**Background**
A group of firms that build machine-loading and palletising cells buys its robots together, by competitive tender. It needs a floor-mounted six-axis industrial robot arm that picks dense parts from a machine and stacks them on pallets. Bids are compared on fixed price, and the firms' own fitters look after the arms. About 400 are wanted a year. The maker is a machine builder with one qualified welder, and can spend at most €10,000 on any one tool.

**Goals**
- Carry 20 kg, gripper included, with its centre up to 80 mm ahead of the tool face.
- Reach 1,850 mm from the base axis to the wrist centre.
- Sweep at least 280° about the base.
- Turn at 110°/s or more at the base, 120°/s at shoulder and elbow, and 240°/s at the three wrist joints.
- Return to a taught point within ±0.1 mm, approached from the same side.
- Bring 24 V, four signals and two air lines to the forearm for the gripper.

**Constraints**
- Mass at most 250 kg, for the fitters' hoists.
- The foot bolts to existing plinths with four M16 anchors on a 280 mm square.
- The tool face follows ISO 9409-1-50-4-M6.
- The arm runs from the buyers' separate drive cabinet, fed with 220 V.
- Indoor halls with dust: IP50.
- Base, shoulder and elbow need mechanical end stops whose worn parts can be renewed.
- The elbow and all beyond it must come off without a cable being cut.
- The arm, without cabinet, should sell for €20,000 or less.

# The design

**What the shoulder has to hold**

I start with the pose that costs most: arm stretched out level, 20 kg on the tool. I set the shoulder 170 mm ahead of the base axis and make the upper arm 840 mm. The forearm runs 830 mm forward on an axis 130 mm above the elbow, which is 840 mm in a straight line. Together that is 1,850 mm.

The payload's centre is then about 1.89 m from the shoulder, so it asks 20 × 9.81 × 1.89 = 370 N m. I estimate another 650 N m for the links, about 1,020 in all. A 3 kW motor of 9.55 N m through a 145.61 to 1 cycloidal reducer gives 9.55 × 145.61 × 0.8 = 1,112 N m. A spring or gas balancer would relieve it, but adds mass, price and one more thing to maintain, so I leave it out. The price is a thin margin: 90 N m is what 11 kg more at the elbow would use up.

That margin settles the materials. The links beyond the shoulder are cast in A356 aluminium, tempered to T6; iron with the same walls would weigh 2.6 times as much. Base and turret don't load the shoulder, so they are ductile iron, which is stiff and cheap.

**One arm, on one side**

The upper arm could straddle the shoulder, but that needs a second bearing and a wider casting. I bolt it to one side, on the reducer's own main bearings, with the motor on the other side. The arm's middle is then 151.5 mm off the working plane. The 70 kg beyond it twist it with 70 × 9.81 × 0.15 = 103 N m, which the box takes easily, with about 7 MPa even where a service window opens it. The box is 83 mm thick, about 147 mm wide at its waist, with 11 mm walls. Even if the shoulder's full peak of 3,062 N m acted at the waist, its section modulus of about 160 cm³ would keep the stress near 19 MPa.

Twelve M12 screws hold the arm. At 55 kN each they grip with 12 × 55 × 0.15 × 0.068 = 6.7 kN m, twice the peak. Their heads would crush the aluminium, so a C45 ring lies under them, and another at the elbow.

**Cables through a turning base**

A base motor on the axis would be simplest, but up to 19 leads and air lines would then have to loop outside through 320°. I put the motor to one side and drive a hollow 36.75 to 1 reducer through gears of 29 and 98 teeth. The bundle, 37 mm across, rises through a bush of 38 mm. The drive gives 9.55 × 35.75 × 98/29 × 0.8 = 923 N m. It lifts nothing; against an estimated 190 kg m² at full reach it gets to 122°/s in about 0.44 s, before the rotors' own inertia.

The elbow has a 1.5 kW motor and a 126 to 1 reducer, rated at 412 N m. The stretched forearm asks about 350. The forearm's roll joint needs a hollow too, so a 400 W motor drives a 50 to 1 strain wave unit through a spur pair. It gives 76 N m, and a payload held out sideways asks 41.

**Two motors behind the wrist**

The last two motors could sit at the elbow, with one shaft inside another down the forearm. That would take 18 N m off the elbow, but cost long shafts and gears and fill the cables' way. I lay both across the forearm, 180 and 265 mm behind the wrist, each with a 5 mm pitch toothed belt under a side cover. One drives the tilt through 100 to 1. The other turns a cross shaft on the tilt axis, then a mitre pair and an 80 to 1 unit in the nose. Tilting therefore also turns the tool, and the controller must correct for it.

Tilt is the tight joint. The payload asks 20 × 9.81 × 0.21 = 41 N m and the wrist itself about 4, against 47. A bearing in the opposite cheek supports the wrist body.

**Speeds**

Working back through the ratios, the shoulder's 163°/s needs 3,956 rpm of the motor's 4,000. The base runs at 122°/s, the elbow at 136, and the wrist joints at 273, 300 and 375. The three small motors need at most about 5,400 of their 6,000 rpm.

**Castings, because of one welder and small tools**

Welded links would queue for one man, and metal dies for an arm over a metre long are far over the tool limit. At 400 a year sand casting suits both, but each pattern and core box must still be quoted against the €10,000 limit. It asks for 1 to 3° of draft on most walls and 3 mm of stock on machined faces. Lids and plates are cut by laser from steel sheet; shafts, gears and the tool flange are turned. The only weld joins the base's cable tube to its flange.

At the three main joints the pilot alone centres each link. The dowel beside it stands in a radial slot and only sets the angle, so there no casting has to fit two tight places at once.

**Stops that are meant to be spent**

A 24 mm steel dog under the turret meets polyurethane buffers just under 6° past the working range. At the drive's peak, 2,450 N m at 0.1415 m, it takes 17.3 kN. Some 40 mm below its boss that bends it with about 520 MPa, which quenched and tempered 42CrMo4 bears. A crash at full speed and reach brings ½ × 190 × 2.13² = 430 J, which a 12 mm buffer, even squeezed flat, passes on with 36 kN on average, twice as much; the dog could break and the arm swing on into someone. Before release the base needs longer buffers, and a dog, a stop block and cast posts beside it that halt the loaded arm from full speed, within the 40° of sweep to spare. At the dog's radius, 20° a side is room for some 50 mm more buffer. Its length and hardness have to be worked out first, then, for the force that it passes on, the dog and its boss, the block, the posts and the 14 mm of iron under the block. The model has none of this: it shows the 12 mm buffers and the 24 mm dog. Shoulder and elbow stop on block buffers, each held by one screw. I estimate 630 J for the loaded arm falling on the shoulder's stop at full speed. That buffer then presses with up to 65 kN and bends its iron lug with 160 MPa; at the elbow it is 23 kN, and 70 MPa in aluminium. The lugs bear that, but what reaches the reducers and their screws has to be worked out. The wrist joints have no hard stops, only the controller's limits.

**Putting it together, and taking it apart**

The base reducer goes into the base with its gear and cable tube, then the turret, the shoulder drive and the upper arm. The elbow is built on the bench with two drives and bolted on, followed by neck, fork and wrist. Four holes in the fork, plugged later, let a straight driver reach the neck screws. Belts go on once the wrist is in, and are drawn taut by eccentrics. Grease is changed through pairs of plugs, and notches on each joint set zero after a repair.

The harness is made in two halves. They meet behind a lid in the upper arm, at ten keyed plug pairs and two air unions. The fitter unplugs these, draws the upper half out of the arm, and takes the elbow off whole.

**Check against the brief**

- Reach: met, 1,850 mm.
- Payload: not shown yet. Static torque is about 1,020 of 1,112 N m at the shoulder and 45 of 47 at the tilt joint, too close for estimated weights. Before release the links' moments must be worked out piece by piece, and links lightened or drives enlarged if they come out over. Near full reach the controller must lower the acceleration, also for the tilting load on the base bearing.
- Base sweep: met, 320° now and at least 280° with the longer buffers.
- Speeds: met at every joint by motor speed, with 122°/s for 110 at the base, at least 136 for 120 at shoulder and elbow, and at least 273 for 240 at the wrist; the reducers' permitted input speeds are to be confirmed.
- Repeatability: to be tested. Play in the base gears alone is worth 0.13 mm at the wrist centre, so approach from one side matters.
- Gripper supply: met, with a socket and two unions on top of the forearm; 24 V and four signals take six of the socket's eight poles.
- Mass: about 220 kg by estimate, to be weighed.
- Plinth and tool face: met, with four 18 mm holes for M16 on a 280 mm square, and four M6 on a 50 mm circle with a 63 mm rim and a 31.5 mm recess.
- Supply: met; the motors are chosen for the 310 V link that 220 V gives.
- IP50: to be tested. Joints have O-rings or lip seals, and covers go on with sealant.
- End stops: missed at the base, whose stop doesn't hold a crash at full speed. All three joints have stops with renewable parts. The base dog bears peak torque; the stop that it meets is to be tested, and the stronger stop in a crash at full speed with 20 kg on the tool, which may cost a dog and a buffer. Shoulder and elbow stay open until the blow on their reducers is known.
- Elbow off without cutting: met.
- Price: not costed, so the €20,000 is open until castings and bought units are quoted. Sand castings, sheet plates, three motor sizes, and no balancer or second encoders serve it.

Two more weak spots are mine. The roll joint twists the cables by 180° over 520 mm, 346° a metre against a rating of 360; that free length must be measured on the first harness, and lengthened if it falls short. And the reducers' mounting sizes must be confirmed with their supplier before any pattern is made.

design.py (build123d, millimetres) builds the pieces and their assembly, and ends with product, the parts list, where each made piece names the folder of its shop programs. Its other words: bodies: what moves as one, the first standing still; joins: how the copies of a body hold; joints: a tree, each at 0 in the pose drawn; couples: gears, screws, belts and cables; cables: drawn only; order: each copy with the way it comes from, and how far; show: about six seconds of the product at work; stands: false if it is held, hung or bolted down; mounted: what a wall, door or bench holds; yearly: how many are made in a year; spec: the ratings, loads, sizes and flows of such a product; drives: what moves each axis; tools: tool points with their payload. Part 1 of 5:

FILE: design.py
"""Six-axis handling and palletising arm: 20 kg at 1850 mm. x is forward, y to the left, z up."""

import math
from collections import namedtuple
from functools import cache

from build123d import *


# ---- Axes
SHOULDER_X, SHOULDER_Z = 170, 435  # J2 from the foot of J1
ARM_L = 840  # J2 to J3
ELBOW_UP = 130  # J3 to J4
FOREARM_L = 830  # J3 to the wrist centre
FLANGE_X = 130  # wrist centre to the tool face
PAYLOAD = 20  # its centre at most 90 ahead of the tool face, for the 47 N m of J5
RANGES = {"J1": [-160, 160], "J2": [-155, 65], "J3": [-75, 110], "J4": [-180, 180], "J5": [-115, 115], "J6": [-360, 360]}  # with the signs of the cast arrows

# ---- Foundry and machine shop
DRAFT = 1.5
STOCK = 3  # on machined faces of castings
FIT, WIDE_FIT = 0.04, 0.12  # come off spigots and shafts that slide in: to 100 across; over that, and between two castings
PRESS = 0.02  # interference of the one ring of a bearing that is pressed
LEAD = 0.5  # lead-in chamfer of seats and spigots
EDGE_BREAK = 0.3  # machined edges that a hand meets are broken by so much in the programs
PIN_TRAVEL = 0.5  # to each side: the dowels of J1 to J3 stand in radial slots, so the pilot alone centres the link and the dowel only clocks it
PITCH = {3: 0.5, 4: 0.7, 5: 0.8, 6: 1, 8: 1.25, 10: 1.5, 12: 1.75}
CLEAR = {3: 3.4, 4: 4.5, 5: 5.5, 6: 6.6, 8: 9, 10: 11, 12: 13.5}
CAP_HEAD = {3: (5.5, 2.5), 4: (7, 3), 5: (8.5, 4), 6: (10, 5), 8: (13, 6), 10: (16, 8), 12: (18, 10)}  # ISO 4762: head, key
SUNK_HEAD = 2.24  # ISO 10642, in diameters
Plug = namedtuple("Plug", "d pitch length")
PLUG, SMALL_PLUG, ACCESS_PLUG = Plug(12, 1.5, 10), Plug(8, 1, 8), Plug(16, 1.5, 10)  # DIN 906
PLUG_SPOT = 20  # spot face round a grease plug
RING_CORD, RING_GROOVE, RING_LEAD = 2, (2.7, 1.55), (2, 30)  # O-rings: cord, width and depth of its groove, length and angle of a lead-in
MARK_W = 4  # zero notches: a gauge plate of this thickness drops into both of a pair
BUFFER_D, BUFFER_T, BUFFER_STUD = 25, 12, (6, 10)  # polyurethane buffers of the J1 stop
# Block buffers of J2 and J3: polyurethane of 60 Shore D on a steel plate, renewed after a crash. At full speed and reach with the payload, J2 brings 627 J and J3 96 J;
# with what the weight adds, that crushes them by under half, with at most 65 and 23 kN, and bends the lugs with 160 and 70 MPa.
Block = namedtuple("Block", "width height length plate screw")
J2_BLOCK, J3_BLOCK = Block(45, 32, 64, 4, 6), Block(30, 18, 38, 3, 4)
OVERRUN, LUG_TOP = 2, 107  # J2 and J3 meet their buffers so far past the ends of the range
ARROW_L, ARROW_W, ARROW_UP = 94, 30, 2  # raised direction arrows

# ---- Servo motors: frame, pilot, bolt circle, screw, shaft, its length, key (width, length), ends of stator, brake and encoder
Motor = namedtuple("Motor", "frame pilot pilot_l pcd screw flange shaft shaft_l key key_l stator brake length cap")
LARGE = Motor(130, 110, 5, 145, 8, 12, 22, 57, 6, 32, 112, 150, 180, 80)
MEDIUM = Motor(100, 95, 3, 115, 8, 12, 19, 55, 6, 32, 104, 132, 150, 78)
SMALL = Motor(60, 50, 3, 70, 5, 7, 14, 30, 5, 20, 62, 90, 106, 52)
KEY_DEPTHS = {3: (1.8, 1.4), 5: (3, 2.3), 6: (3.5, 2.8)}  # DIN 6885: in the shaft, in the hub

# ---- Reducers, from the seat of their flange: spigot and its length, flange, bolt circle, body, output face and its bolt circle
# Their ratios and torques are those of the catalogue classes, their mounting sizes only near them
Reducer = namedtuple("Reducer", "spigot spigot_l flange flange_t pcd screws screw body_h out out_h out_pcd out_screws out_screw ratio")
R1 = Reducer(200, 26, 232, 16, 218, 16, 8, 38, 184, 44, 168, 12, 8, 36.75)
R2 = Reducer(184, 24, 238, 22, 216, 12, 10, 38, 164, 44, 136, 12, 12, 145.61)
R3 = Reducer(134, 24, 160, 18, 146, 16, 6, 34, 118, 40, 88, 8, 10, 126)
R4 = Reducer(115, 32.5, 147, 11, 132, 12, 5, 19, 97, 25, 72, 12, 5, 50)
R5 = Reducer(84, 28, 102, 5, 93, 8, 4, 5, 70, -32, 44, 8, 5, 100)
R6 = Reducer(74, 25.5, 99, 8, 91, 12, 4, 14, 62, 19, 46, 8, 4, 80)
J1_STEP, J1_OUTLET = (203, 18), 7  # the J1 spigot and its seat are wider round the grease outlet, so the lower O-ring passes that hole without touching
SPIGOT_RINGS = {203: 197, 200: 194, 184: 178, 134: 128, 115: 110, 84: 79, 74: 69, 54: 50, 50: 46}  # for each spigot, the free bore of its O-ring: stretched 1.4 to 2.7 %, it can't sag out of its groove

# ---- Base
FOOT, FOOT_R, FOOT_WAIST, FOOT_PAD = 350, 35, 334, 72
FOOT_UNDER, FOOT_TOP = 10, 28
ANCHOR_SQUARE, ANCHOR_D, ANCHOR_SEAT = 280, 18, 26
ANCHOR_WELL, ANCHOR_SPOT = 58, 32
RIB_W, RIB_TOP, RIB_FROM = 116, 76, 137
DRUM_R, DRUM_TOP, CONE_R, CONE_TOP, BASE_WALL = 123, 150, 156, 112, 12
TRUNK_W, TRUNK_TOP, BOX_W, BOX_FRONT, BOX_BACK, BOX_UNDER = 216, 128, 230, -160, -220, 6
FLOOR_D, FLOOR_PCD, FLOOR_Z = 318, 302, 15
TUNNEL_W, TUNNEL_Z, TUNNEL_STEP = 188, (24, 112), -117
EARTH_AT = Vector(TUNNEL_STEP + 2, -62, 99)  # on that step, behind the connector plate
EARTH_BAR, BAR_AT = (116, 10, 8), Vector(EARTH_AT.X, 15, 102)  # beside it
BAR_FEET, BAR_FOOT, BAR_PITCH = 104, (8, 6), 7.5  # the distance of its feet, their diameter and height, and the pitch of its ways
BAR_WAYS = ("base earth", "turret earth", "arm earth", "elbow earth", "fork earth", "earth feed", *(f"J{k} earth" for k in range(6, 0, -1)))
DRAIN_Z, VENT_AT = 121, (-128, -78)  # plugs: the grease outlet of J1, and the vent of the tunnel's core
POST_X, POST_Y, POST_SIZE, POST_TOP = -186, 30, (29, 31), 172
ZERO_PAD = (62, 20, 126, 128)  # length, height, level, distance from J1
J1_SEAT_Z = DRUM_TOP - R1.flange_t
J1_OUT_Z = J1_SEAT_Z + R1.out_h
STOP_X, STOP_W, STOP_Z, STOP_PLAY = (-204, -131), 36, (126, 182), 0.1
STOP_NOSE, STOP_BUFFER_X = (30, 24), -144  # length and width of the end that carries the buffers
DOG_X, DOG_D, DOG_Z, DOG_SCREW, DOG_BOSS = 146, 24, (166, 256), 8, 22

# ---- Connector plate and battery board
PLATE_W, PLATE_H, PLATE_Z, SHEET = 222, 116, 67, 3.04
SOCKET_Y, SOCKET_Z = -36, (44, 92)
SOCKET_FLANGE, SOCKET_CUT, SOCKET_HOLES = (113, 43), (86, 35), (103, 32)  # heavy-duty housing, size 16B
MODULE, MODULES, FRAME_EARTH_X = (14.6, 30), 4, 36  # the motor socket's insert, and the earth terminal of its frame
HATCH_Y, HATCH_Z, HATCH, HATCH_CUT = 62, 69, (72, 96), (54, 78)
HATCH_WASHER_T = 0.8  # ISO 7089, under the hatch's screws: their tips end inside the connector plate, clear of the base behind it
BOARD, BOARD_T, BOARD_HOLES, STANDOFF_L = (50, 74), 1.6, (42, 66), 10
CELL_X, CELL_PEG, PEG_D = 9.2, (6, 23.2), 2.64  # two AA holders

# ---- Turret
SKIRT_R, SKIRT_Z, DECK_R, DECK_Z = 119, 164, 152, (215, 233)
HUMP_R, HUMP_TOP = 90, 276
J1_MODULE, J1_TEETH = 1.5, (98, 29)
J1_GEAR_Z, J1_GEAR_W, J1_MOTOR_ANGLE = 253, 14, 247
PAD_Z, PAD_T, PAD_W, BOSS_R = 310, 20, 133, 52
SHOULDER_R, SHOULDER_NEAR, SHOULDER_FAR, WEB_BACK = 128, (-58, -38), 62, 39
SHOULDER_BAND = (2.5, 6)  # the far half of its rim stands proud: by how much, and the width of the blend
RECESS_R, RECESS_LOBE = 115, (100, 330, 42)
MOTOR_Y = -8  # flange faces of the J2 and J3 motors
REDUCER_Y = 40  # seats of the J2 and J3 reducers
TUBE_D, TUBE_BORE, TUBE_FLANGE, TUBE_PCD = 50, 41.275, 104, 92
GEAR_BEARING = (60, 78, 10)
GEAR_FLOAT = 0.2  # under the lower one's outer ring, so that the tube's flange always closes on its sealing face
TUBE_Z, TUBE_STOCK, TUBE_RING_Z = (102, 302), 50.8, 293
J1_SEAL = (R1.out, 192, 5)  # at both ends of the J1 reducer
BRACKET_W, BRACKET_X, BRACKET_Y, BRACKET_Z, BRACKET_SCREWS = 62, -56, (28, 66), 371, (40, 36)
SEAT_SLANT = 15  # the edge of the bracket's seat slants back, and leaves a rim round the harness's way out
EAR = ((4, 386, 12), (52, 352, 12), (96, 499, 29), (8, 432, 12))  # the sloping ear behind the shoulder, which carries the rear stop of J2
EYE_DECK, EYE_TOP, EYE_SEAT = (-124, 61), (SHOULDER_X, 20), 30  # M12 eye bolts to DIN 580
TURRET_EARTH = Vector(-92, 0, PAD_Z)
HARNESS_X, HARNESS_Z = -100, 53  # where the base holds the harness
COIL_R, COIL_Z, COIL_TURN = 45, 37, 225  # its loose loop over the floor plate
SLEEVE_BORE, SLEEVE_D, SLEEVE_FLANGE, SLEEVE_PCD = 53, 66, 100, 88

# ---- Upper arm, from J2
ARM_Y, ARM_HUBS, ARM_SWEEP, ARM_EDGE, ARM_WALL = (110, 193), (111, 87), 3600, 10, 11
ARM_BOSSES, ARM_SEAT_Y, ARM_LID_Y = (96, 68), 119, 191
HUB_OPENINGS, HUB_LIDS, HUB_PCDS = (162, 114), (194, 146), (178, 130)
WINDOW, WINDOW_LID = (70, 130), (104, 164)
Dog = namedtuple("Dog", "length low high face mark")  # the cast stop dogs of J2 and J3; mark: where the zero notch begins
J2_DOG, J3_DOG = Dog(42, 90, 147, 75, 124), Dog(84, 710, 790, 89, 709)  # that of J2 runs down into the arm's boss
CLAMP_RINGS, OUTLET_Y, OUTLET_ANGLES = ((156, 108), (108, 64)), 98, (120, 180)  # under the screws' heads; grease outlets
GATE_PAD, GATE_ROOT = (48, 28, 1), 8  # length, width and height of the two ingates' pads, and how deep their sloping flanks reach
ARROWS_Z = (197, 675)
ARM_RINGS = (111, 64)  # O-rings on the two reducers
GROMMET_HOLE, GROMMET_BORE = 46, 38
GLAND_D, GLAND_HOLE, GLAND_FLATS, GLAND_H, GLAND_THREAD, GLAND_BORE = 50, 50.4, 60, 48, 15, 35  # cable gland M50 x 1.5
BREAK_SHEET, BREAK_HEAD, BREAK_FOOT, BREAK_SCREWS = 1.9, (66, 67), 22, (44, 14)  # the bracket of the plug break, inside the window's lid
BREAK_ROWS = ((17.5, 12.4), (37, 15), (56, 22))  # of each row of plugs: its distance from the lid, and its pitch
PAIRS = {"Signal": (8, 13), "Wrist power": (10, 14), "Earth": (7, 13), "J3 power": (18, 13)}  # sections of its plugs
PAIR_WALL, PAIR_PLAY, PAIR_BARB, PAIR_Z = 1, 0.1, 0.5, (-14, -6, 8, 18)  # from the bracket: back, floor and mouth of a receptacle, and the back of its plug

# ---- Elbow, from J3
BARREL_R, ELBOW_HALF, ELBOW_TOP, ELBOW_CORNER, ELBOW_FRONT, ELBOW_WALL = 101, 86, 231, 50, 144, 9
ELBOW_ROWS = ((0, 0, ELBOW_TOP, 47), (58, 2, 228, 52), (85, 2.5, 222, 84), (ELBOW_HALF, 9, 176, 120))  # y, inset, roof and chin, from the middle out
ELBOW_RECESS_R, ELBOW_THROAT = 86, (111, 33)
COLLAR_R, COLLAR_X = 80, 215
SEAM_AT, SEAM_ANGLE = (-89, 0, 65), 50
CHEEK_LEAN, CHEEK_CURVE = 20, ((-300, -92), (-200, -89), (-118, -86.5), (-80, -84.5), (-45, -75), (-10, -57), (40, -39), (110, -29), (140, -27))  # the near side sweeps in toward the front
TOP_PADS = (66, 122)
LID_ROWS = ((-STOCK, -35, 216, 85.6, 14, 58), (20, -32, 212, 84, 16, 57), (36, -5, 192, 76, 26, 52), (37, 45, 150, 42, 28, 34))
LID_ROOM = ((-4, -15, 206, 67, 14, 40), (10, -10, 201, 66, 16, 42), (21, 0, 190, 64, 22, 44), (29, 22, 171, 55, 26, 40), (32, 48, 146, 38, 26, 30))
LID_SCREWS, LID_SCREW_Y, LID_SEAT = (-15, 72, 160), 76, 9
J4_MODULE, J4_TEETH, J4_GEAR_X, J4_GEAR_W = 1, (76, 32), 140, 13
J4_MOTOR_X, J4_WALL_X = 122, 133
J4_SEAT_X = COLLAR_X - R4.out_h
J4_INPUT_D, J4_INPUT_PCD, J4_INPUT_L, J4_BORE = 54, 45, 39.5, 36
J4_TUBE_D, J4_TUBE_BORE, J4_TUBE_FLANGE, J4_TUBE_PCD, J4_SEAL = 30, 25, 58, 46, (30, 47, 7)
J4_TUBE_SEAT, J4_TUBE_PLAY, J4_TUBE_RING = 10, 0.1, 53  # depth of the flange's recess in the neck, its play there, and the O-ring on its rim
J4_PORT_X, J4_PORT_UP, J4_PAD = 157, 3, (10, 16, 2)  # grease plugs on the collar; length, height and rise of the zero pads on both sides of its seam
ELBOW_ENTRY = (45, 140)  # where the harness comes in, on the far side
ELBOW_FLOOR, LEAD_HOLE, LEAD_HOLE_Y = ELBOW_UP - 31, 25, -47  # the J3 motor's leads go down through that floor
ELBOW_EARTH = Vector(116.5, 52, 128)

# ---- Forearm: the neck from the J4 output, the fork from the wrist centre
NECK_L, NECK_ROOT, NECK_WAIST, NECK_END, NECK_WALL, NECK_WEB = 181, COLLAR_R, (92, 70), 77.5, 7, 16
NECK_SEAM = 1.2  # chamfer at the fork
NECK_SPIGOT, NECK_BORE, NECK_PCD, FORK_SCREW, FORK_ROOM_R, ACCESS_X = 94, 88, 108, 8, 70, -130
CLIP_D, CLIP_AT, FORK_EARTH = 15, Vector(-385, -4, 0), Vector(-245, 50, -42)  # the P-clip's seat and the earth lug, in the fork
CLIP_W, CLIP_T, CLIP_LINER, CLIP_SCREW, CLIP_END = 12, 0.8, 1.5, 15, 21
FORK_BACK = COLLAR_X + NECK_L - FOREARM_L
FORK_HALF, FORK_R, FORK_HEEL, FORK_CROWN, FORK_FLANGE = 78, 62, (-360, 66), 3, 15
FORK_ROWS = ((FORK_BACK - 5, 77.5, 77.5, 2), (-412, 77.4, 78.5, 2.1), (-380, 77.2, 79, 2.5), (-335, 76.5, 76.5, 3), (-280, 75, 71, 3.4), (-235, 70, 66, 3.4), (-195, 62, 59, 3.4))
SLOT_HALF, SLOT_X = 51.5, -80
FORK_GROOVE_X, FORK_GROOVE_R = FORK_BACK + 8, 75  # the roots of four short V-grooves ahead of the seam
BAY_X, BAY_HALF, BAY_FLOOR, BAY_WINDOW, CHANNEL_HALF, CHANNEL_FLOOR = -140, 50, 50, 33, 36, 61
COVER_T, COVER_POCKET, COVER_SINK = 7, (40, 4), 4
COVER_SCREWS, COVER_BOLTS = ((-362, 60), (-277, 56), (-118, 56), (0, 57)), ((-93, 49), (-44, 49))  # M4, sunk; M6, standing proud
TOOL_PAD_X, TOOL_PAD_Z, TOOL_PLATE, TOOL_HOLES, TOOL_WINDOW, THICK_SHEET = -295, 70, (86, 66), (72, 52), (58, 40), 4.76
TOOL_SOCKET, AIR_UNIONS = (8, 9), ((-20, 7), (-8, -10))  # on the tool plate
UNION_ENDS = (-11, 8.5)  # of an air union, from its shoulder

# ---- Wrist drives
BELT_PITCH, BELT_W, PULLEY_TEETH, BELT_TEETH = 5, 9, 24, (96, 130)
PULLEY_Y, PULLEY_W, PULLEY_FLANGE, PULLEY_HUB = 67, 13.5, 42, (27, 8)
MOTOR_PLATE, MOTOR_SLOTS, SLOT_TRAVEL = (66, 98), (44, 82), 6
ECCENTRIC_D, ECCENTRIC_THROW, ECCENTRIC_Y = 16, 2.5, 39
MITRE_MODULE, MITRE_TEETH, MITRE_FACE, MITRE_BACK, MITRE_HUB = 1.5, 20, 7, 27, 24
WRIST_SHAFT, SHAFT_BEARING, WRIST_BEARING = 10, (10, 26, 8), (80, 100, 10)
CARRIER_D, CARRIER_PCD, CARRIER_LIP, CARRIER_RING_Z, SHAFT_SEAL = 54, 66, 86, -10, (14, 24, 7)

# ---- Wrist body and tool flange
WRIST_HALF, WRIST_R, NOSE_R, NOSE_X, WRIST_WALL = 50, 64.5, 49.5, 82, 8
NOSE_TAB = (8, 14, 6)  # length, width and height; it carries the zero notch of J6
TOOL_DISC, TOOL_DISC_X, TOOL_DISC_PCD = 88, (97, 120), 76
ISO_RIM, ISO_PCD, ISO_RECESS = 63, 50, 31.5  # ISO 9409-1-50-4-M6

# ---- Harness: each lead's diameter, and its radius and angle in the bundle
OUTER, INNER, EARTH_D = 13.2, 6.5, 4
LEADS = {"J1 power": (10.5, OUTER, 0), "J1 encoder": (5, OUTER, 40), "J2 encoder": (5, OUTER, 68), "J2 power": (10.5, OUTER, 110), "arm earth": (EARTH_D, OUTER, 147), "J4 encoder": (5, OUTER, 171),
         "J3 encoder": (5, OUTER, 197), "J3 power": (8.5, OUTER, 232), "J4 power": (6, OUTER, 270), "elbow earth": (EARTH_D, OUTER, 297), "turret earth": (EARTH_D, OUTER, 322),
         "J6 encoder": (5, INNER, 26), "J6 power": (6, INNER, 77), "air 1": (4, INNER, 129), "J5 power": (6, INNER, 180), "air 2": (4, INNER, 232), "fork earth": (EARTH_D, INNER, 283),
         "J5 encoder": (5, INNER, 335), "tool": (5, 0, 0)}
J1_LEADS = tuple((-r * math.cos(math.radians(a)), -r * math.sin(math.radians(a)), d) for d, r, a in LEADS.values())  # as they leave the J1 tube
WRIST_LEADS = {"J6 encoder": (5.6, 19), "J6 power": (5.1, 81), "air 1": (6.1, 133), "J5 power": (5.1, 185), "air 2": (6.1, 237), "fork earth": (6.1, 281), "J5 encoder": (5.6, 326),
               "tool": (0.6, 313)}  # beyond the plug break they are laid tight, 16.2 across, so the P-clip's liner squeezes them
J3_LEADS, J3_SEAL_T = ((5, 0, LEADS["J3 power"][0]), (-6, 0, LEADS["J3 encoder"][0])), 10
SEAL_SLIT = 0.1
J1_BUSH, J4_BUSH = (GROMMET_BORE, TUBE_BORE, 48), (22, J4_TUBE_BORE, 29)  # bore, seat and rim

# ---- Places that follow from the sizes
PX, NX, PY, NY, PZ, NZ = (Vector(v) for v in ((1, 0, 0), (-1, 0, 0), (0, 1, 0), (0, -1, 0), (0, 0, 1), (0, 0, -1)))
J2, J3 = Vector(SHOULDER_X, 0, SHOULDER_Z), Vector(SHOULDER_X, 0, SHOULDER_Z + ARM_L)
J4 = J3 + Vector(COLLAR_X, 0, ELBOW_UP)
J5 = J3 + Vector(FOREARM_L, 0, ELBOW_UP)
J1_MOTOR = Vector(J1_MODULE * sum(J1_TEETH) / 2, 0, 0).rotate(Axis.Z, J1_MOTOR_ANGLE)
J4_MOTOR_Z = ELBOW_UP + J4_MODULE * sum(J4_TEETH) / 2
J5_MOTOR_X, J6_MOTOR_X = (-(n - PULLEY_TEETH) * BELT_PITCH / 2 for n in BELT_TEETH)
SEAM = Plane(SEAM_AT, PX.rotate(Axis.Y, -SEAM_ANGLE), PZ.rotate(Axis.Y, -SEAM_ANGLE))
J1_ROOF_Z = J1_GEAR_Z + J1_GEAR_W + 3
J1_UNDER_Z = J1_SEAT_Z - R1.spigot_l
J5_OUT_Y = CHANNEL_FLOOR + R5.out_h


# ==== Sketch and hole helpers
Holes = namedtuple("Holes", "spots way d depth kind pitch", defaults=("drill", None))  # mouths, the way out of them; kind: drill, flat, sunk, ream, tap, bore, slot, seat, or sealed (a seat with the long lead-in that an O-ring needs)
Mark = namedtuple("Mark", "start way along length depth")  # a zero notch: its inner end, the way out of it, the way it runs
Lug = namedtuple("Lug", "axis turn seat radius buffer thick")  # a cast stop: its joint's axis, the arm's angle there, its seat in the arm's frame, and its block buffer


def facing(at, way):
    """A plane through a point that looks a given way."""
    return Plane(Vector(at), (0, 1, 0) if abs(way.X) > 0.001 else (1, 0, 0), way)


def side(y):
    """The side view's plane at y: a sketch on it runs along x and z."""
    return Plane.XZ.offset(-y)


def ring(at, way, pcd, count, start=0, skip=()):
    turns = [math.radians(start + 360 * k / count) for k in range(count) if k not in skip]
    return [facing(at, way).from_local_coords((pcd / 2 * math.cos(t), pcd / 2 * math.sin(t))) for t in turns]


def corners(at, way, length, width):
    return [facing(at, way).from_local_coords((a * length / 2, b * width / 2)) for a, b in ((1, 1), (-1, 1), (-1, -1), (1, -1))]


def oblong(x0, x1, y0, y1, r):
    """The corner circles of a rounded rectangle."""
    return [(x1 - r, y0 + r, r), (x1 - r, y1 - r, r), (x0 + r, y1 - r, r), (x0 + r, y0 + r, r)]


def centred(size, r, x=0, y=0):
    return oblong(x - size[0] / 2, x + size[0] / 2, y - size[1] / 2, y + size[1] / 2, r)


def grown(circles, by):
    return [(x, y, r + by) for x, y, r in circles]


def mirrored(lower):
    """The circles of an outline that is symmetric about x, from those of its lower half."""
    return [*lower, *((x, -y, r) for x, y, r in lower[::-1] if y)]


def swung(circles, turn, x, y):
    """Corner circles, turned about the origin and moved to a point."""
    c, s = math.cos(math.radians(turn)), math.sin(math.radians(turn))
    return [(x + u * c - v * s, y + u * s + v * c, r) for u, v, r in circles]


def arcs(circles):
    """A band pulled anticlockwise round circles (x, y, r; r < 0 in a hollow corner): where it meets, rounds and leaves each."""
    normals = [math.atan2(v - y, u - x) - math.acos(max(-1, min(1, (r - s) / math.hypot(u - x, v - y))))
               for (x, y, r), (u, v, s) in zip(circles, [*circles[1:], circles[0]])]
    spans = [(a, (b - a) % math.tau if r > 0 else -((a - b) % math.tau)) for (_, _, r), a, b in zip(circles, [normals[-1], *normals], normals)]
    return [[(x + r * math.cos(a + f * turn), y + r * math.sin(a + f * turn)) for f in (0, 0.5, 1)] for (x, y, r), (a, turn) in zip(circles, spans)]


def outline(circles, plane=Plane.XY):
    """The face inside that band: lines and tangent arcs."""
    bends, edges = arcs(circles), []
    for (a, m, b), (c, _, _) in zip(bends, [*bends[1:], bends[0]]):
        edges += [Edge.make_three_point_arc(a, m, b)] * (math.dist(a, b) > 1e-3)
        edges += [Edge.make_line(b, c)] if math.dist(b, c) > 1e-3 else []
    return plane * Face(Wire(edges))


def disc(r, plane=Plane.XY, x=0, y=0):
    return plane * Face(Wire.make_circle(r, Plane((x, y, 0))))


def polygon(points, plane=Plane.XY):
    return plane * Face(Wire.make_polygon(points))


def turned(profile, at=(0, 0, 0), way=PZ):
    """A solid of revolution from (radius, height, corner radius) points, standing on a point."""
    face = polygon([p[:2] for p in profile], Plane.XZ)
    for r, z, *corner in profile:
        if corner:
            face = face.fillet_2d(corner[0], [face.vertices().sort_by_distance((r, 0, z))[0]])
    return facing(at, way) * Solid.revolve(face, 360, Axis.Z)


def drafted(face, near, far, draft=DRAFT):
    """A side-view outline drawn from the parting plane to both sides."""
    back = Solid.extrude_taper(face, NY * far, draft).mirror(Plane(face.center(), z_dir=PY))
    return Solid.extrude_taper(face, NY * near, draft).fuse(back)


def slab(z0, z1):
    """What lies between two heights, with draft from the parting plane y = 0."""
    return drafted(polygon([(-400, z0), (400, z0), (400, z1), (-400, z1)], Plane.XZ), 170, 170, 1.2)


def eased(rows, count):
    """Rows on the Bezier curve that four control rows give."""
    return [[sum(math.comb(3, i) * t ** i * (1 - t) ** (3 - i) * v for i, v in enumerate(column)) for column in zip(*rows)] for t in (k / (count - 1) for k in range(count))]


def spigot_r(d):
    """The radius of what slides into a seat."""
    return (d - (FIT if d <= 100 else WIDE_FIT)) / 2


def tap_drill(holes):
    return round(holes.d - (holes.pitch or PITCH[holes.d]), 1)


def pilot_depth(holes):
    """How deep the tap drill goes."""
    return holes.depth + 2.5 * (holes.pitch or PITCH[holes.d])


def countersink(holes):
    """The mouth of a clearance hole that takes a countersunk head."""
    return SUNK_HEAD * next(d for d, clear in CLEAR.items() if clear == holes.d)


def ring_groove(d):
    """The groove of an O-ring of that bore in a face that looks up."""
    r, (width, depth) = d / 2 - 0.4, RING_GROOVE
    return [(r, 0), (r, -depth), (r + width, -depth), (r + width, 0)]


def hole_profile(holes):
    r, depth = holes.d / 2, holes.depth
    point = math.tan(math.radians(20))
    if holes.kind == "tap":
        core = tap_drill(holes) / 2
        return [(0, 0), (r, 0), (r, -depth), (core, -depth), (core, -pilot_depth(holes)), (0, -pilot_depth(holes) - core * point)]
    if holes.kind == "ream":
        return [(0, 0), (r, 0), (r, -depth), (r - 0.1, -depth), (r - 0.1, -depth - 1), (0, -depth - 1 - r * point)]
    if holes.kind == "sealed":
        length, angle = RING_LEAD
        return [(0, 0), (r + length * math.tan(math.radians(angle)), 0), (r, -length), (r, -depth), (0, -depth)]
    if holes.kind in ("seat", "sunk"):
        mouth = LEAD if holes.kind == "seat" else countersink(holes) / 2 - r
        return [(0, 0), (r + mouth, 0), (r, -mouth), (r, -depth), (0, -depth)]
    return [(0, 0), (r, 0), (r, -depth), (0, -depth - r * point * (holes.kind == "drill"))]


def sink(*patterns):
    """Cuts hole patterns into the part that is being built."""
    for holes in patterns:
        add([turned(hole_profile(holes), spot, holes.way) for spot in holes.spots], mode=Mode.SUBTRACT)


def bore(at, way, d, depth, kind="bore"):
    return Holes([Vector(at)], way, d, depth, kind)


def port(spots, way, plug, depth):
    return Holes(spots, way, plug.d, depth, "tap", plug.pitch)


def spot_faces(holes, d=PLUG_SPOT, depth=STOCK):
    """Round the mouths of a pattern."""
    return Holes(moved(holes.spots, holes.way * depth), holes.way, d, depth, "flat")


def mark_floor(mark):
    """The outline of a zero notch, and the plane that it lies on."""
    return [(mark.length, 0, MARK_W / 2), (0, 0, MARK_W / 2)], Plane(mark.start - mark.way * mark.depth, mark.along, mark.way)


def notch(*marks):
    """Cuts zero notches into the part that is being built."""
    for mark in marks:
        extrude(outline(*mark_floor(mark)), mark.depth + 1, dir=mark.way, mode=Mode.SUBTRACT)


def pin_slot(pin):
    """The outline of a dowel's slot, which points at the joint's axis, and the plane of its floor."""
    return [(x, 0, (pin.d + FIT) / 2) for x in (PIN_TRAVEL, -PIN_TRAVEL)], facing(pin.spots[0] - pin.way * pin.depth, pin.way)


def lug_band(lug, near, far, wider, r):
    """The side view of a stop from one distance behind its buffer's seat to another."""
    ends, half = sorted(lug.seat + math.copysign(1, lug.seat) * u for u in (near, far)), lug.buffer.width / 2 + wider
    return swung(oblong(*ends, lug.radius - half, lug.radius + half, r), lug.turn, *lug.axis)


def lug_body(lug):
    """It rises from the parting plane, with stock on the buffer's seat."""
    return drafted(outline(grown(lug_band(lug, -STOCK, lug.thick, 0.5, 3), LUG_TOP * math.tan(math.radians(DRAFT))), Plane.XZ), 1, LUG_TOP)


def lug_seat(lug):
    """What the mill takes off in front of it, and the ledge that it goes down to, which keeps the buffer from turning."""
    return lug_band(lug, -22, 0, 13, 10), side(LUG_TOP - lug.buffer.height - 0.1)


def lug_tap(lug):
    (x, z, _), (u, w, _) = swung([(lug.seat, lug.radius, 0), (0, lug.radius, 0)], lug.turn, *lug.axis)
    return Holes([Vector(x, LUG_TOP - lug.buffer.height / 2, z)], Vector(u - x, 0, w - z).normalized(), lug.buffer.screw, 2 * lug.buffer.screw + 3, "tap")


def moved(spots, by):
    return [spot + by for spot in spots]


def trim(at, way):
    """Faces the part that is being built: all beyond a plane goes."""
    extrude(disc(1200, facing(at, way)), 60, dir=way, mode=Mode.SUBTRACT)


def arrow(plane, height, length=ARROW_L):
    """The raised double arrow of an axis."""
    half, tip = ARROW_W / 2, length / 2
    return Solid.extrude_taper(polygon([(tip, 0), (tip - 14, half), (14 - tip, half), (-tip, 0), (14 - tip, -half), (tip - 14, -half)], plane), plane.z_dir * height, 6)


def senses(plane, height, offset=24):
    """Its plus and minus."""
    cross = [(a * u - b * v + offset, b * u + a * v) for a, b in ((1, 0), (0, 1), (-1, 0), (0, -1)) for u, v in ((9, -2.5), (9, 2.5), (2.5, 2.5))]
    dash = [(u - offset, v) for u, v in ((9, -2.5), (9, 2.5), (-9, 2.5), (-9, -2.5))]
    return [Solid.extrude_taper(polygon(shape, plane), plane.z_dir * height, 3) for shape in (cross, dash)]


# ==== Base: ductile iron, parted at the underside of the foot plate
J1_FLANGE_ROOM = bore((0, 0, DRUM_TOP), PZ, R1.flange + 1, R1.flange_t, "seat")
J1_UPPER_SEAT = bore((0, 0, J1_SEAT_Z), PZ, *J1_STEP, "sealed")
J1_SEAT = bore((0, 0, J1_SEAT_Z - J1_STEP[1]), PZ, R1.spigot, R1.spigot_l + 8 - J1_STEP[1], "sealed")
J1_CASE_TAPS = Holes(ring((0, 0, J1_SEAT_Z), PZ, R1.pcd, R1.screws, 11.25, skip=(3, 11)), PZ, R1.screw, 17, "tap")
ANCHORS = Holes(corners((0, 0, ANCHOR_SEAT), PZ, ANCHOR_SQUARE, ANCHOR_SQUARE), PZ, ANCHOR_D, ANCHOR_SEAT + 1)
ANCHOR_WELLS = Holes([p + PZ * 54 for p in ANCHORS.spots if p.X > 0], PZ, ANCHOR_WELL, 54, "seat")
ANCHOR_SPOTS = Holes([p + PZ * 4 for p in ANCHORS.spots if p.X < 0], PZ, ANCHOR_SPOT, 4, "flat")
FOOT_PINS = Holes([Vector(ANCHOR_SQUARE / 2 - 22, y * (ANCHOR_SQUARE / 2 + 22), 0) for y in (1, -1)], NZ, 10, 14, "ream")
FLOOR_SPOT = bore((0, 0, 0), NZ, FLOOR_D + 1, FLOOR_Z)
FLOOR_TAPS = Holes(ring((0, 0, FLOOR_Z), NZ, FLOOR_PCD, 4, 45), NZ, 5, 9, "tap")
EARTH_SPOT, EARTH_TAP = Holes([EARTH_AT + NX * 4], NX, 18, 4, "flat"), Holes([EARTH_AT], NX, 5, 9, "tap")
BAR_TAPS = Holes(ring(BAR_AT, NX, BAR_FEET, 2), NX, 4, 8, "tap")
BAR_SPOTS = spot_faces(BAR_TAPS, 14, EARTH_SPOT.depth)
STOP_TAPS = Holes([Vector(x, 0, STOP_Z[0]) for x in (-190, -170)], PZ, 10, 19, "tap")
PLATE_TAPS = Holes([Vector(BOX_BACK, y, PLATE_Z + z) for y in (-102, 0, 102) for z in (-52, 52)], NX, 5, 10, "tap")
ZERO_TAPS = Holes([Vector(x, -ZERO_PAD[3], ZERO_PAD[2]) for x in (-21, 21)], NY, 5, 6, "tap")
BASE_PORTS = [port([Vector(DRUM_R - 0.5, 0, DRAIN_Z)], PX, PLUG, 13), port([Vector(*VENT_AT, TRUNK_TOP + 5)], PZ, PLUG, 25)]
DRAIN_PASSAGE = Holes(BASE_PORTS[0].spots, PX, J1_OUTLET, 24)
BASE_MARK = Mark(Vector(0, 8 - DRUM_R, DRUM_TOP), PZ, NY, 10, 4)  # J1


def foot_outline():
    edge, waist, pad = FOOT / 2, FOOT_WAIST / 2, FOOT / 2 - FOOT_PAD
    corner = [(waist + 6, pad - 9, -6), (edge - 6, pad + 6, 6), (edge - FOOT_R, edge - FOOT_R, FOOT_R), (pad + 6, edge - 6, 6), (pad - 9, waist + 6, -6)]
    return [(a * x - b * y, b * x + a * y, r) for a, b in ((1, 0), (0, 1), (-1, 0), (0, -1)) for x, y, r in corner]


def stop_seat():
    """It is milled down between the posts, which take the blow."""
    half = (STOP_W + STOP_PLAY) / 2
    return oblong(STOP_X[0] - 11, STOP_X[1] + 5, -half, half, 10)


def zero_pad():
    length, height, level, out = ZERO_PAD
    return Solid.extrude(outline(centred((length, height), 3, 0, level), side(-out)), PY * 14)


@cache
def base_skin():
    parting, edge, pad = Plane.XY.offset(FOOT_UNDER), FOOT / 2, FOOT / 2 - FOOT_PAD
    sole = [(pad + 6, pad + 6, 5.5), (edge - 6, pad + 6, 5.5), (edge - FOOT_R, edge - FOOT_R, FOOT_R - 0.5), (pad + 6, edge - 6, 5.5)]
    reach = ANCHOR_SQUARE / 2 * math.sqrt(2)
    ramp = (RIB_TOP - FOOT_TOP - 4) / (reach + FOOT_R - RIB_FROM)
    with BuildPart() as rib:
        extrude(outline([(75, -RIB_W / 2 - 10, 6), (reach, 0, FOOT_R - 3), (75, RIB_W / 2 + 10, 6)], parting.offset(1)), 105, taper=DRAFT)
        extrude(polygon([(60, RIB_TOP + (RIB_FROM - 60) * ramp), (reach + FOOT_R, FOOT_TOP + 4), (reach + FOOT_R, 190), (60, 190)], Plane.XZ), 90, both=True, mode=Mode.SUBTRACT)
        fillet(max(rib.faces(), key=lambda face: face.normal_at().Z).edges(), 4)
    with BuildPart() as trunk:  # ends in the connector box
        box = [(BOX_BACK - 0.5, 5 - BOX_W / 2, 5), (BOX_FRONT - 8, 8 - BOX_W / 2, 8), (BOX_FRONT + 12, -TRUNK_W / 2 - 10, -10), (-26, 6 - TRUNK_W / 2, 6)]
        extrude(outline(mirrored(box), parting), TRUNK_TOP - FOOT_UNDER, taper=1.2)
        fillet(trunk.faces().sort_by(Axis.Z)[-1].edges(), 3)
    with BuildPart() as foot:
        extrude(outline(foot_outline(), parting), FOOT_TOP - FOOT_UNDER, taper=DRAFT)
        fillet(foot.faces().sort_by(Axis.Z)[-1].edges(), 2)
        extrude(outline(oblong(BOX_BACK - 5.5, BOX_FRONT, -BOX_W / 2, BOX_W / 2, 5), parting), BOX_UNDER - FOOT_UNDER, taper=3)
        with PolarLocations(0, 4):
            add(Solid.extrude_taper(outline(sole, parting), NZ * (FOOT_UNDER + STOCK), 2))
    with BuildPart() as skin:
        with BuildSketch(Plane.YZ):
            with BuildLine():
                Polyline((DRUM_R, DRUM_TOP + STOCK), (0, DRUM_TOP + STOCK), (0, 14), (CONE_R + 9, 14))
                Spline((CONE_R + 9, 14), (CONE_R, FOOT_TOP - 2), (DRUM_R + 10, 67), (DRUM_R + 1.5, CONE_TOP), (DRUM_R, DRUM_TOP + STOCK), tangents=((-0.7, 1), (-0.027, 1)))
            make_face()
        revolve(axis=Axis.Z)
        for body in (rib.part.rotate(Axis.Z, 45), rib.part.rotate(Axis.Z, -45), trunk.part):
            add(body)
            fillet([e for e in skin.edges(Select.NEW).sort_by(Axis.Y) if e.bounding_box().max.Z > FOOT_TOP], 6)
        add(foot.part)
        for y in (POST_Y, -POST_Y):  # the stop block lies between two posts
            extrude(outline(centred(POST_SIZE, 4, POST_X, y), Plane.XY.offset(TRUNK_TOP - 1)), POST_TOP - TRUNK_TOP + 1, taper=DRAFT)
        add(turned([(0, -6), (13, -6), (12, 0), (0, 0)], BASE_PORTS[1].spots[0]))
        add(zero_pad())
    return skin.part


@cache
def base_room():
    """The hollow under the reducer and the tunnel to the connectors."""
    cored, low, high = R1.spigot / 2 - 4, *TUNNEL_Z
    with BuildPart() as room:
        add(turned([(0, -10), (CONE_R - BASE_WALL, -10), (CONE_R - BASE_WALL, 20, 10), (DRUM_R - 2, 62, 60), (DRUM_R - BASE_WALL, 96, 8), (cored, 104, 3), (cored, J1_SEAT_Z + STOCK + 1),
                    (R1.flange / 2 - 4, J1_SEAT_Z + STOCK + 1), (R1.flange / 2 - 4, DRUM_TOP + 10), (0, DRUM_TOP + 10)]))
        extrude(outline(oblong(-TUNNEL_W / 2, TUNNEL_W / 2, low, high, 12), Plane.YZ.offset(BOX_BACK - 12)), TUNNEL_STEP - BOX_BACK + 12)
        extrude(outline(oblong(-TUNNEL_W / 2 + 14, TUNNEL_W / 2 - 14, low + 2, 92, 12), Plane.YZ.offset(-DRUM_R - 10)), 70)
    return room.part


@cache
def make_base():
    with BuildPart() as base:
        add(base_skin())
        add(base_room(), mode=Mode.SUBTRACT)
        trim((0, 0, 0), NZ)
        trim((BOX_BACK, 0, 0), NX)
        add(turned([(0, 0), (DRUM_R + 2, 0), (DRUM_R + 2, 10), (0, 10)], (0, 0, DRUM_TOP)), mode=Mode.SUBTRACT)
        extrude(outline(stop_seat(), Plane.XY.offset(STOP_Z[0])), POST_TOP, mode=Mode.SUBTRACT)
        sink(J1_FLANGE_ROOM, J1_UPPER_SEAT, J1_SEAT, J1_CASE_TAPS, spot_faces(BASE_PORTS[0]), DRAIN_PASSAGE, *BASE_PORTS)
        sink(ANCHOR_WELLS, ANCHOR_SPOTS, ANCHORS, FOOT_PINS, FLOOR_SPOT, FLOOR_TAPS, EARTH_SPOT, EARTH_TAP, BAR_SPOTS, BAR_TAPS, STOP_TAPS, PLATE_TAPS, ZERO_TAPS)
        notch(BASE_MARK)
    return base.part


# ==== Turret: ductile iron, parted on the arm's working plane
SKIRT_ROOM = bore((0, 0, SKIRT_Z), NZ, R1.spigot + 6, J1_OUT_Z - 3 - SKIRT_Z)
J1_PILOT = bore((0, 0, J1_OUT_Z - 3), NZ, R1.out, 3, "seat")
GEAR_WAY = bore((0, 0, J1_OUT_Z), NZ, J1_MODULE * (J1_TEETH[0] + 2) + 2, 38)
GEAR_SEAT = bore((0, 0, J1_ROOF_Z), NZ, GEAR_BEARING[1], GEAR_BEARING[2] + 1, "seat")  # G7: the outer ring slides in, and floats by 1
GEAR_SPOT = bore((0, 0, J1_ROOF_Z - 4), NZ, SLEEVE_FLANGE + 12, 4)
GEAR_RELIEF = bore((0, 0, J1_ROOF_Z + GEAR_SEAT.depth), NZ, GEAR_BEARING[1] - 6, 1.5)
J1_OUT_TAPS = Holes(ring((0, 0, J1_OUT_Z), NZ, R1.out_pcd, R1.out_screws, 15), NZ, R1.out_screw, 22, "tap")
J1_PIN = Holes([Vector(R1.out_pcd / 2, 0, J1_OUT_Z)], NZ, 6, 10, "slot")
DOG_SEAT = bore((DOG_X, 0, DECK_Z[0] - 4), NZ, DOG_D, DOG_Z[1] - DECK_Z[0] + 4)
DOG_TAPS = Holes([Vector(DOG_X, 0, DOG_Z[1])], NZ, DOG_SCREW, 15, "tap")
TUBE_SEAT = bore(GEAR_RELIEF.spots[0] + PZ * GEAR_RELIEF.depth, NZ, TUBE_D, 35, "sealed")
J1_MOTOR_PILOT = bore(J1_MOTOR + PZ * PAD_Z, PZ, LARGE.pilot, LARGE.pilot_l + 1, "seat")
PINION_WAY = bore(J1_MOTOR + PZ * (PAD_Z - LARGE.pilot_l - 1), PZ, 56, 16)
J1_MOTOR_TAPS = Holes(ring(J1_MOTOR + PZ * PAD_Z, PZ, LARGE.pcd, 4, 45), PZ, LARGE.screw, 15, "tap")
BRACKET_TAPS = Holes([Vector(BRACKET_X + x * BRACKET_SCREWS[0] / 2, BRACKET_SCREWS[1], PAD_Z) for x in (1, -1)], PZ, 4, 8, "tap")
TURRET_EARTH_TAP = Holes([TURRET_EARTH], PZ, 5, 9, "tap")
# The robot is lifted by three eye bolts and padded slings, with J2 at +35, J3 at -75 and the other axes at 0
EYE_TAPS = [Holes([Vector(EYE_DECK[0], y * EYE_DECK[1], DECK_Z[1] - 1.5) for y in (1, -1)], PZ, 12, 24, "tap"), Holes([Vector(*EYE_TOP, SHOULDER_Z + SHOULDER_R + 2.5)], PZ, 12, 22, "tap")]
EYE_SPOTS = [spot_faces(taps, EYE_SEAT, 6) for taps in EYE_TAPS]
SKIRT_MARK, SHOULDER_MARK = Mark(Vector(0, 8 - SKIRT_R, SKIRT_Z), NZ, NY, 10, 4), Mark(J2 + Vector(0, SHOULDER_FAR, SHOULDER_R - 2), PY, PZ, 8, 6)  # J1 and J2
J2_LUGS = [Lug((SHOULDER_X, SHOULDER_Z), turn, way * (J2_DOG.length / 2 + J2_BLOCK.length + J2_BLOCK.plate), 123, J2_BLOCK, 36)
           for turn, way in ((RANGES["J2"][1] + OVERRUN, -1), (RANGES["J2"][0] - OVERRUN, 1))]  # rear, and front with its tip just under the shoulder
J2_FLANGE_ROOM = bore(J2 + PY * SHOULDER_FAR, PY, R2.flange + 1, SHOULDER_FAR - REDUCER_Y)
J2_SEAT = bore(J2 + PY * REDUCER_Y, PY, R2.spigot, R2.spigot_l + 2, "sealed")
J2_CASE_TAPS = Holes(ring(J2 + PY * REDUCER_Y, PY, R2.pcd, R2.screws, 15), PY, R2.screw, 21, "tap")
J2_MOTOR_PILOT = bore(J2 + PY * MOTOR_Y, NY, LARGE.pilot, LARGE.pilot_l + 1, "seat")
J2_SHAFT_WAY = bore(J2 + PY * (MOTOR_Y + LARGE.pilot_l + 1), NY, 60, 18)
J2_MOTOR_TAPS = Holes(ring(J2 + PY * MOTOR_Y, NY, LARGE.pcd, 4, 45), NY, LARGE.screw, 15, "tap")
J2_PORTS = port([J2 + Vector(0, MOTOR_Y - STOCK / 2, z) for z in (83, -83)], NY, PLUG, 28)
TURRET_PORT = port([J1_MOTOR + Vector(0, 2 - BOSS_R, 268)], NY, PLUG, 24)


def pad_seats():
    """Of the J1 motor, and of the bracket and the earth lug."""
    back = J1_MOTOR.X - PAD_W / 2 - 14
    (x, y, r), *others = oblong(back, BRACKET_X + BRACKET_W / 2 + 1, -32, 58, 10)
    slant = [(x - (BRACKET_Y[0] - y) * math.tan(math.radians(SEAT_SLANT)), y, r), (x, BRACKET_Y[0], r)]
    return oblong(back, J1_MOTOR.X + PAD_W / 2 + 2, J1_MOTOR.Y - PAD_W / 2 - 12, -10, 10), [*slant, *others]


def motor_pocket(motor, x, z, r=13):
    return centred((motor.frame + 6, motor.frame + 6), r, x, z)


def turret_deck(less=0):
    """Skirt, deck and the hump over the gears."""
    under, deck = DECK_Z[0] + less, DECK_Z[1] - less
    rim = [(SKIRT_R, SKIRT_Z - STOCK + less), (SKIRT_R, under - 4, 3), (DECK_R, under, 3), (DECK_R, deck, 4), (HUMP_R + 2, deck + 8, 8), (HUMP_R, HUMP_TOP - less, 10)]
    return turned([(0, SKIRT_Z - 10 + less), *((r - less, *rest) for r, *rest in rim), (0, HUMP_TOP + 14 - less)]).rotate(Axis.Z, 90)

@cache
def turret_skin():
    (under, deck), centre = DECK_Z, (SHOULDER_X, SHOULDER_Z)
    web = [(WEB_BACK + 9, deck - 8, 9), (102, deck - 8, 9), (*centre, SHOULDER_R), (WEB_BACK + 24, SHOULDER_Z + 18, 24)]
    with BuildPart() as shoulder:
        add(drafted(outline(web, Plane.XZ), 70, SHOULDER_FAR))
        low, high = SHOULDER_NEAR
        extrude(polygon([(low, under - 10), (high, SHOULDER_Z + SHOULDER_R + 5), (-80, SHOULDER_Z + SHOULDER_R + 5), (-80, under - 10)], Plane.YZ), 400, both=True, mode=Mode.SUBTRACT)
        fillet(shoulder.faces().sort_by(Axis.Y)[0].edges(), 7)
        fillet(shoulder.faces().sort_by(Axis.Y)[-1].edges(), 3)
    x, y, back = J1_MOTOR.X, J1_MOTOR.Y, J1_MOTOR.X - PAD_W / 2
    with BuildPart() as pad:
        add(drafted(outline(oblong(back - 3, WEB_BACK + 12, PAD_Z - PAD_T - 3, PAD_Z + STOCK + 3, 4), Plane.XZ), PAD_W / 2 - y, 50, 1.1))
        plan = [(back + 13, y - PAD_W / 2 + 14, 14), (x + PAD_W / 2 - 14, y - PAD_W / 2 + 14, 14), (x + PAD_W / 2 + 6, -70, -4), (WEB_BACK + 30, -40, 4), (WEB_BACK + 30, 42, 4), (BRACKET_X - 12, 20, 26), (back + 8, 2, 14)]
        extrude(outline(plan, Plane.XY.offset(PAD_Z - 40)), 60, mode=Mode.INTERSECT)
    with BuildPart() as rear:  # the boss under the J1 motor, blended into the deck
        add(turret_deck(0.3))
        extrude(outline([(x, y, BOSS_R), (0, 0, 41), (x - 16, -2, 41)], Plane.XY.offset(deck - 6)), PAD_Z - deck - 6)
        fillet(rear.edges(Select.NEW).sort_by(Axis.Y), 5)
    with BuildPart() as skin:
        add(turret_deck())
        add(shoulder.part)
        fillet(skin.edges(Select.NEW).sort_by(Axis.Y), 6)
        rise, blend = SHOULDER_BAND
        band = [(SHOULDER_R - 1, -blend), (SHOULDER_R + rise, 0), (SHOULDER_R + rise - SHOULDER_FAR * math.tan(math.radians(DRAFT)), SHOULDER_FAR, 3)]
        add([rear.part, pad.part, turned([(0, -blend), *band, (0, SHOULDER_FAR)], J2, PY)])
        add(drafted(outline(oblong(SKIRT_R - 4, DOG_X + DOG_BOSS, DOG_SEAT.spots[0].Z + 1, DOG_Z[1] + 18, 6), Plane.XZ), DOG_BOSS, DOG_BOSS, 2))  # boss of the stop dog
        add(drafted(outline(centred((26, 16), 3, SHOULDER_X, SHOULDER_Z + SHOULDER_R - 3), side(0)), 1, SHOULDER_FAR))  # zero pad of J2
        add([drafted(outline(EAR, Plane.XZ), 1, SHOULDER_FAR), *(lug_body(lug) for lug in J2_LUGS)])
        extrude(outline([RECESS_LOBE, (*centre, RECESS_R)], side(-70)), -70 - MOTOR_Y + STOCK, dir=NY, taper=DRAFT, mode=Mode.SUBTRACT)
        far = side(SHOULDER_FAR + STOCK)
        extrude(outline([(WEB_BACK + 24, 300, 12), (WEB_BACK + 24, 326, 12)], far), SHOULDER_FAR - 2, taper=3, mode=Mode.SUBTRACT)
        add(turned([(0, 1), (R2.flange / 2 - 3, 1), (R2.flange / 2 - 4, -22, 3), (R2.spigot / 2 - 3, -22, 3), (R2.spigot / 2 - 4.5, -48, 4), (0, -48)], J2 + PY * (SHOULDER_FAR + STOCK), PY), mode=Mode.SUBTRACT)
    return skin.part


@cache
def turret_room():
    """The gear case."""
    way, roof = GEAR_WAY.d / 2, J1_ROOF_Z - 2
    with BuildPart() as room:
        add(turned([(0, SKIRT_Z - 12), (R1.spigot / 2 - 1, SKIRT_Z - 12), (R1.spigot / 2 - 1, J1_OUT_Z - 7), (way - 3, J1_OUT_Z - 7, 3), (way - 3, J1_OUT_Z + 30), (way + 4, J1_OUT_Z + 36, 4), (way + 4, roof + 3, 3), (GEAR_SPOT.d / 2 - 1, roof + 3), (GEAR_SPOT.d / 2 - 4, roof),
                    (GEAR_BEARING[1] / 2 - 6, roof, 3), (GEAR_BEARING[1] / 2 - 7, roof + 10), (TUBE_D / 2 - 4, roof + 10, 3), (TUBE_D / 2 - 4, PAD_Z + 12), (0, PAD_Z + 12)]))
        add(turned([(0, J1_GEAR_Z - 19), (30, J1_GEAR_Z - 19, 6), (30, PAD_Z - 18, 6), (0, PAD_Z - 18)], J1_MOTOR))
        extrude(outline([(50, 228, 10), (104, 228, 10), (110, roof - 12, 10), (50, roof - 12, 10)], side(48)), 88)  # hollows the foot of the shoulder
    return room.part


@cache
def make_turret():
    with BuildPart() as turret:
        add(turret_skin())
        add(turret_room(), mode=Mode.SUBTRACT)
        trim((0, 0, SKIRT_Z), NZ)
        for seat in pad_seats():
            extrude(outline(seat, Plane.XY.offset(PAD_Z)), 12, mode=Mode.SUBTRACT)
        for lug in J2_LUGS:
            extrude(outline(*lug_seat(lug)), lug.buffer.height + 1, dir=PY, mode=Mode.SUBTRACT)
        extrude(outline(motor_pocket(LARGE, SHOULDER_X, SHOULDER_Z), side(MOTOR_Y)), 8, mode=Mode.SUBTRACT)
        sink(SKIRT_ROOM, J1_PILOT, GEAR_WAY, GEAR_SPOT, GEAR_SEAT, GEAR_RELIEF, J1_OUT_TAPS, DOG_SEAT, DOG_TAPS)
        extrude(outline(*pin_slot(J1_PIN)), J1_PIN.depth, dir=J1_PIN.way, mode=Mode.SUBTRACT)
        sink(TUBE_SEAT, J1_MOTOR_PILOT, PINION_WAY, J1_MOTOR_TAPS, BRACKET_TAPS, TURRET_EARTH_TAP, spot_faces(TURRET_PORT), TURRET_PORT, *EYE_SPOTS, *EYE_TAPS)
        sink(J2_FLANGE_ROOM, J2_SEAT, J2_CASE_TAPS, J2_MOTOR_PILOT, J2_SHAFT_WAY, J2_MOTOR_TAPS, spot_faces(J2_PORTS), J2_PORTS, *map(lug_tap, J2_LUGS))
        notch(SKIRT_MARK, SHOULDER_MARK)
    return turret.part


# ==== Upper arm: a hollow casting in A356-T6, parted through its middle
ARM_MID = sum(ARM_Y) / 2
ARM_ENDS = [(0, R2), (ARM_L, R3)]
ARM_PILOTS = [bore((0, REDUCER_Y + r.out_h - 3, z), NY, r.out, 3, "seat") for z, r in ARM_ENDS]
ARM_BOLTS = [Holes(ring((0, REDUCER_Y + r.out_h, z), NY, r.out_pcd, r.out_screws, 180 / r.out_screws), NY, CLEAR[r.out_screw], ARM_SEAT_Y - REDUCER_Y - r.out_h + 4, "bore") for z, r in ARM_ENDS]
ARM_PINS = [Holes([Vector(r.out_pcd / 2, REDUCER_Y + r.out_h, z)], NY, 6, 10, "slot") for z, r in ARM_ENDS]
ARM_PORTS = port([Vector(0, ARM_Y[0] + ARM_WALL, z) for z, _ in ARM_ENDS], PY, PLUG, 40)  # tooling holes, plugged for good
ARM_OUTLETS = [port([Vector(0, OUTLET_Y, z) + way * r], way, PLUG, 14) for (z, _), r, angle in zip(ARM_ENDS, ARM_BOSSES, OUTLET_ANGLES) for way in [PX.rotate(Axis.Y, angle)]]
ARM_PASSAGES = [Holes(outlet.spots, outlet.way, 10, r - 2) for outlet, r in zip(ARM_OUTLETS, ARM_BOSSES)]  # they lead the reducers' old grease to the outside
HUB_SPOTS = [bore((0, ARM_Y[1] + 1, z), PY, d + 1, ARM_Y[1] + 1 - ARM_LID_Y) for (z, _), d in zip(ARM_ENDS, HUB_LIDS)]
HUB_SEATS = [(Vector(0, ARM_SEAT_Y, z), R3.out_pcd / 2 - 13, d / 2 - 2) for (z, _), d in zip(ARM_ENDS, HUB_OPENINGS)]  # seats of the clamp rings
ARM_GROOVES = [(Vector(0, REDUCER_Y + r.out_h, z), ring_groove(d)) for (z, r), d in zip(ARM_ENDS, ARM_RINGS)]
ARM_EARTH_TAP = Holes([Vector(0, ARM_SEAT_Y, 10 - CLAMP_RINGS[0][1] / 2)], PY, 5, 10, "tap")  # inside the shoulder's clamp ring
HUB_TAPS = [Holes(ring((0, ARM_LID_Y, z), PY, pcd, 6), PY, 5, 11, "tap") for (z, _), pcd in zip(ARM_ENDS, HUB_PCDS)]
WINDOW_TAPS = Holes(corners((0, ARM_LID_Y, ARM_L / 2), PY, WINDOW_LID[0] - 16, WINDOW_LID[1] - 20), PY, 5, 11, "tap")
BLOCK_TAPS = [Holes([Vector(-dog.length / 4, dog.face, dog.mark + 12) for dog in (J2_DOG, J3_DOG)], NY, 6, 10, "tap"),
              Holes([Vector(dog.length / 2, ARM_Y[0] - 9, dog.mark + z) for dog in (J2_DOG, J3_DOG) for z in (7, 17)], PX, 4, 7, "tap")]
ARM_MARKS = [Mark(Vector(0, dog.face, dog.mark), NY, PZ, 26, 3) for dog in (J2_DOG, J3_DOG)]
GATE_ENDS = [(-ARM_HUBS[0] - GATE_PAD[2], -1), (ARM_L + ARM_HUBS[1] + GATE_PAD[2], 1)]  # height of each ingate's pad, and the way it looks


def arm_outline():
    """Two hubs, joined by long hollow arcs."""
    low, high = (ARM_SWEEP + r for r in ARM_HUBS)
    z = (ARM_L ** 2 + low ** 2 - high ** 2) / (2 * ARM_L)
    x = math.sqrt(low ** 2 - z ** 2)
    return [(0, 0, ARM_HUBS[0]), (x, z, -ARM_SWEEP), (0, ARM_L, ARM_HUBS[1]), (-x, z, -ARM_SWEEP)]


def arm_body(wall, edge):
    half = (ARM_Y[1] - ARM_Y[0]) / 2 - wall
    with BuildPart() as body:
        add(drafted(outline(grown(arm_outline(), -wall), side(ARM_MID)), half, half))
        fillet([e for face in body.faces().filter_by(Axis.Y) for e in face.edges()], edge)
    return body.part


@cache
def arm_skin():
    near = side(ARM_Y[0] + 1)
    with BuildPart() as skin:
        add(arm_body(0, ARM_EDGE))
        for (z, reducer), r in zip(ARM_ENDS, ARM_BOSSES):
            rise = ARM_Y[0] - REDUCER_Y - reducer.out_h + 3 + STOCK
            add(turned([(0, -1), (r + 4, -1), (r + 4, 0), (r, 3), (r - 1, rise), (reducer.out_pcd / 2 - 15, rise), (reducer.out_pcd / 2 - 16, rise - 12, 3), (0, rise - 12)], (0, ARM_Y[0], z), NY))
        for dog in (J2_DOG, J3_DOG):
            extrude(outline(oblong(-dog.length / 2, dog.length / 2, dog.low, dog.high, 3), near), ARM_Y[0] + 1 - dog.face, taper=DRAFT)
        for z, way in GATE_ENDS:
            extrude(outline(grown(centred(GATE_PAD[:2], STOCK + 1, 0, ARM_MID), GATE_ROOT), Plane.XY.offset(z - way * GATE_ROOT)), GATE_ROOT + STOCK, dir=PZ * way, taper=45)
        for z, turn in zip(ARROWS_Z, (180, 0)):
            plane = Plane(side(ARM_Y[0] + 1).location * Pos(0, z) * Rot(0, 0, turn))
            add([arrow(plane, ARROW_UP + 1), *senses(plane, ARROW_UP + 2.5)])
    return skin.part


@cache
def arm_room():
    """The hollow, and its three openings on the far side."""
    far = side(ARM_Y[1] + 6)
    with BuildPart() as room:
        add(arm_body(ARM_WALL, 5))
        for (z, _), d in zip(ARM_ENDS, HUB_OPENINGS):
            extrude(disc(d / 2, far, 0, z), ARM_WALL + 12)
        extrude(outline(centred(WINDOW, 20, 0, ARM_L / 2), far), ARM_WALL + 12)
    return room.part


def gate_spots():
    """Where the ingates' stubs are milled off, and down to which plane."""
    return [(centred((GATE_PAD[0] + 24, 22), 10, 0, z + way * 11), side(ARM_MID + GATE_PAD[1] / 2 + 1)) for z, way in GATE_ENDS]


def window_spot():
    return centred((WINDOW_LID[0] + 1, WINDOW_LID[1] + 1), 14, 0, ARM_L / 2)


@cache
def make_upper_arm():
    with BuildPart() as arm:
        add(arm_skin())
        add(arm_room(), mode=Mode.SUBTRACT)
        for pilot, r in zip(ARM_PILOTS, ARM_BOSSES):
            extrude(disc(r + 3, facing(pilot.spots[0], NY)), 8, mode=Mode.SUBTRACT)
        extrude(outline(window_spot(), side(ARM_LID_Y)), -5, mode=Mode.SUBTRACT)
        add([turned([(inner, 0), (outer, 0), (outer, 3), (inner, 3)], at, PY) for at, inner, outer in HUB_SEATS], mode=Mode.SUBTRACT)
        add([turned(groove, at, NY) for at, groove in ARM_GROOVES], mode=Mode.SUBTRACT)
        extrude([outline(*spot) for spot in gate_spots()], GATE_PAD[1] + 2, dir=NY, mode=Mode.SUBTRACT)
        sink(*ARM_PILOTS, ARM_PORTS, *ARM_OUTLETS, *ARM_PASSAGES, *HUB_SPOTS, *ARM_BOLTS, ARM_EARTH_TAP, *HUB_TAPS, WINDOW_TAPS, *BLOCK_TAPS)
        for pin in ARM_PINS:
            extrude(outline(*pin_slot(pin)), pin.depth, dir=pin.way, mode=Mode.SUBTRACT)
        notch(*ARM_MARKS)
    return arm.part


# ==== Elbow housing: A356-T6, parted on the working plane
J3_FLANGE_ROOM = bore((0, ELBOW_HALF + 1, 0), PY, R3.flange + 2, ELBOW_HALF + 1 - REDUCER_Y)
J3_SEAT = bore((0, REDUCER_Y, 0), PY, R3.spigot, R3.spigot_l + 2, "sealed")
J3_CASE_TAPS = Holes(ring((0, REDUCER_Y, 0), PY, R3.pcd, R3.screws, 11.25), PY, R3.screw, 15, "tap")
J3_MOTOR_PILOT = bore((0, MOTOR_Y, 0), NY, MEDIUM.pilot, MEDIUM.pilot_l + 1, "seat")
J3_SHAFT_WAY = bore((0, MOTOR_Y + MEDIUM.pilot_l + 1, 0), NY, 50, 20)
J3_MOTOR_TAPS = Holes(ring((0, MOTOR_Y, 0), NY, MEDIUM.pcd, 4, 45), NY, MEDIUM.screw, 15, "tap")
J3_PORTS = port([PY * MOTOR_Y + way * 60 for way in (NZ, NX)], NY, PLUG, 26)  # under the motor, and behind it
J3_LUGS = [Lug((0, 0), -turn, way * (J3_DOG.length / 2 + J3_BLOCK.length + J3_BLOCK.plate), -73, J3_BLOCK, 28)
           for turn, way in ((RANGES["J3"][1] + OVERRUN, -1), (RANGES["J3"][0] - OVERRUN, 1))]  # rear and front
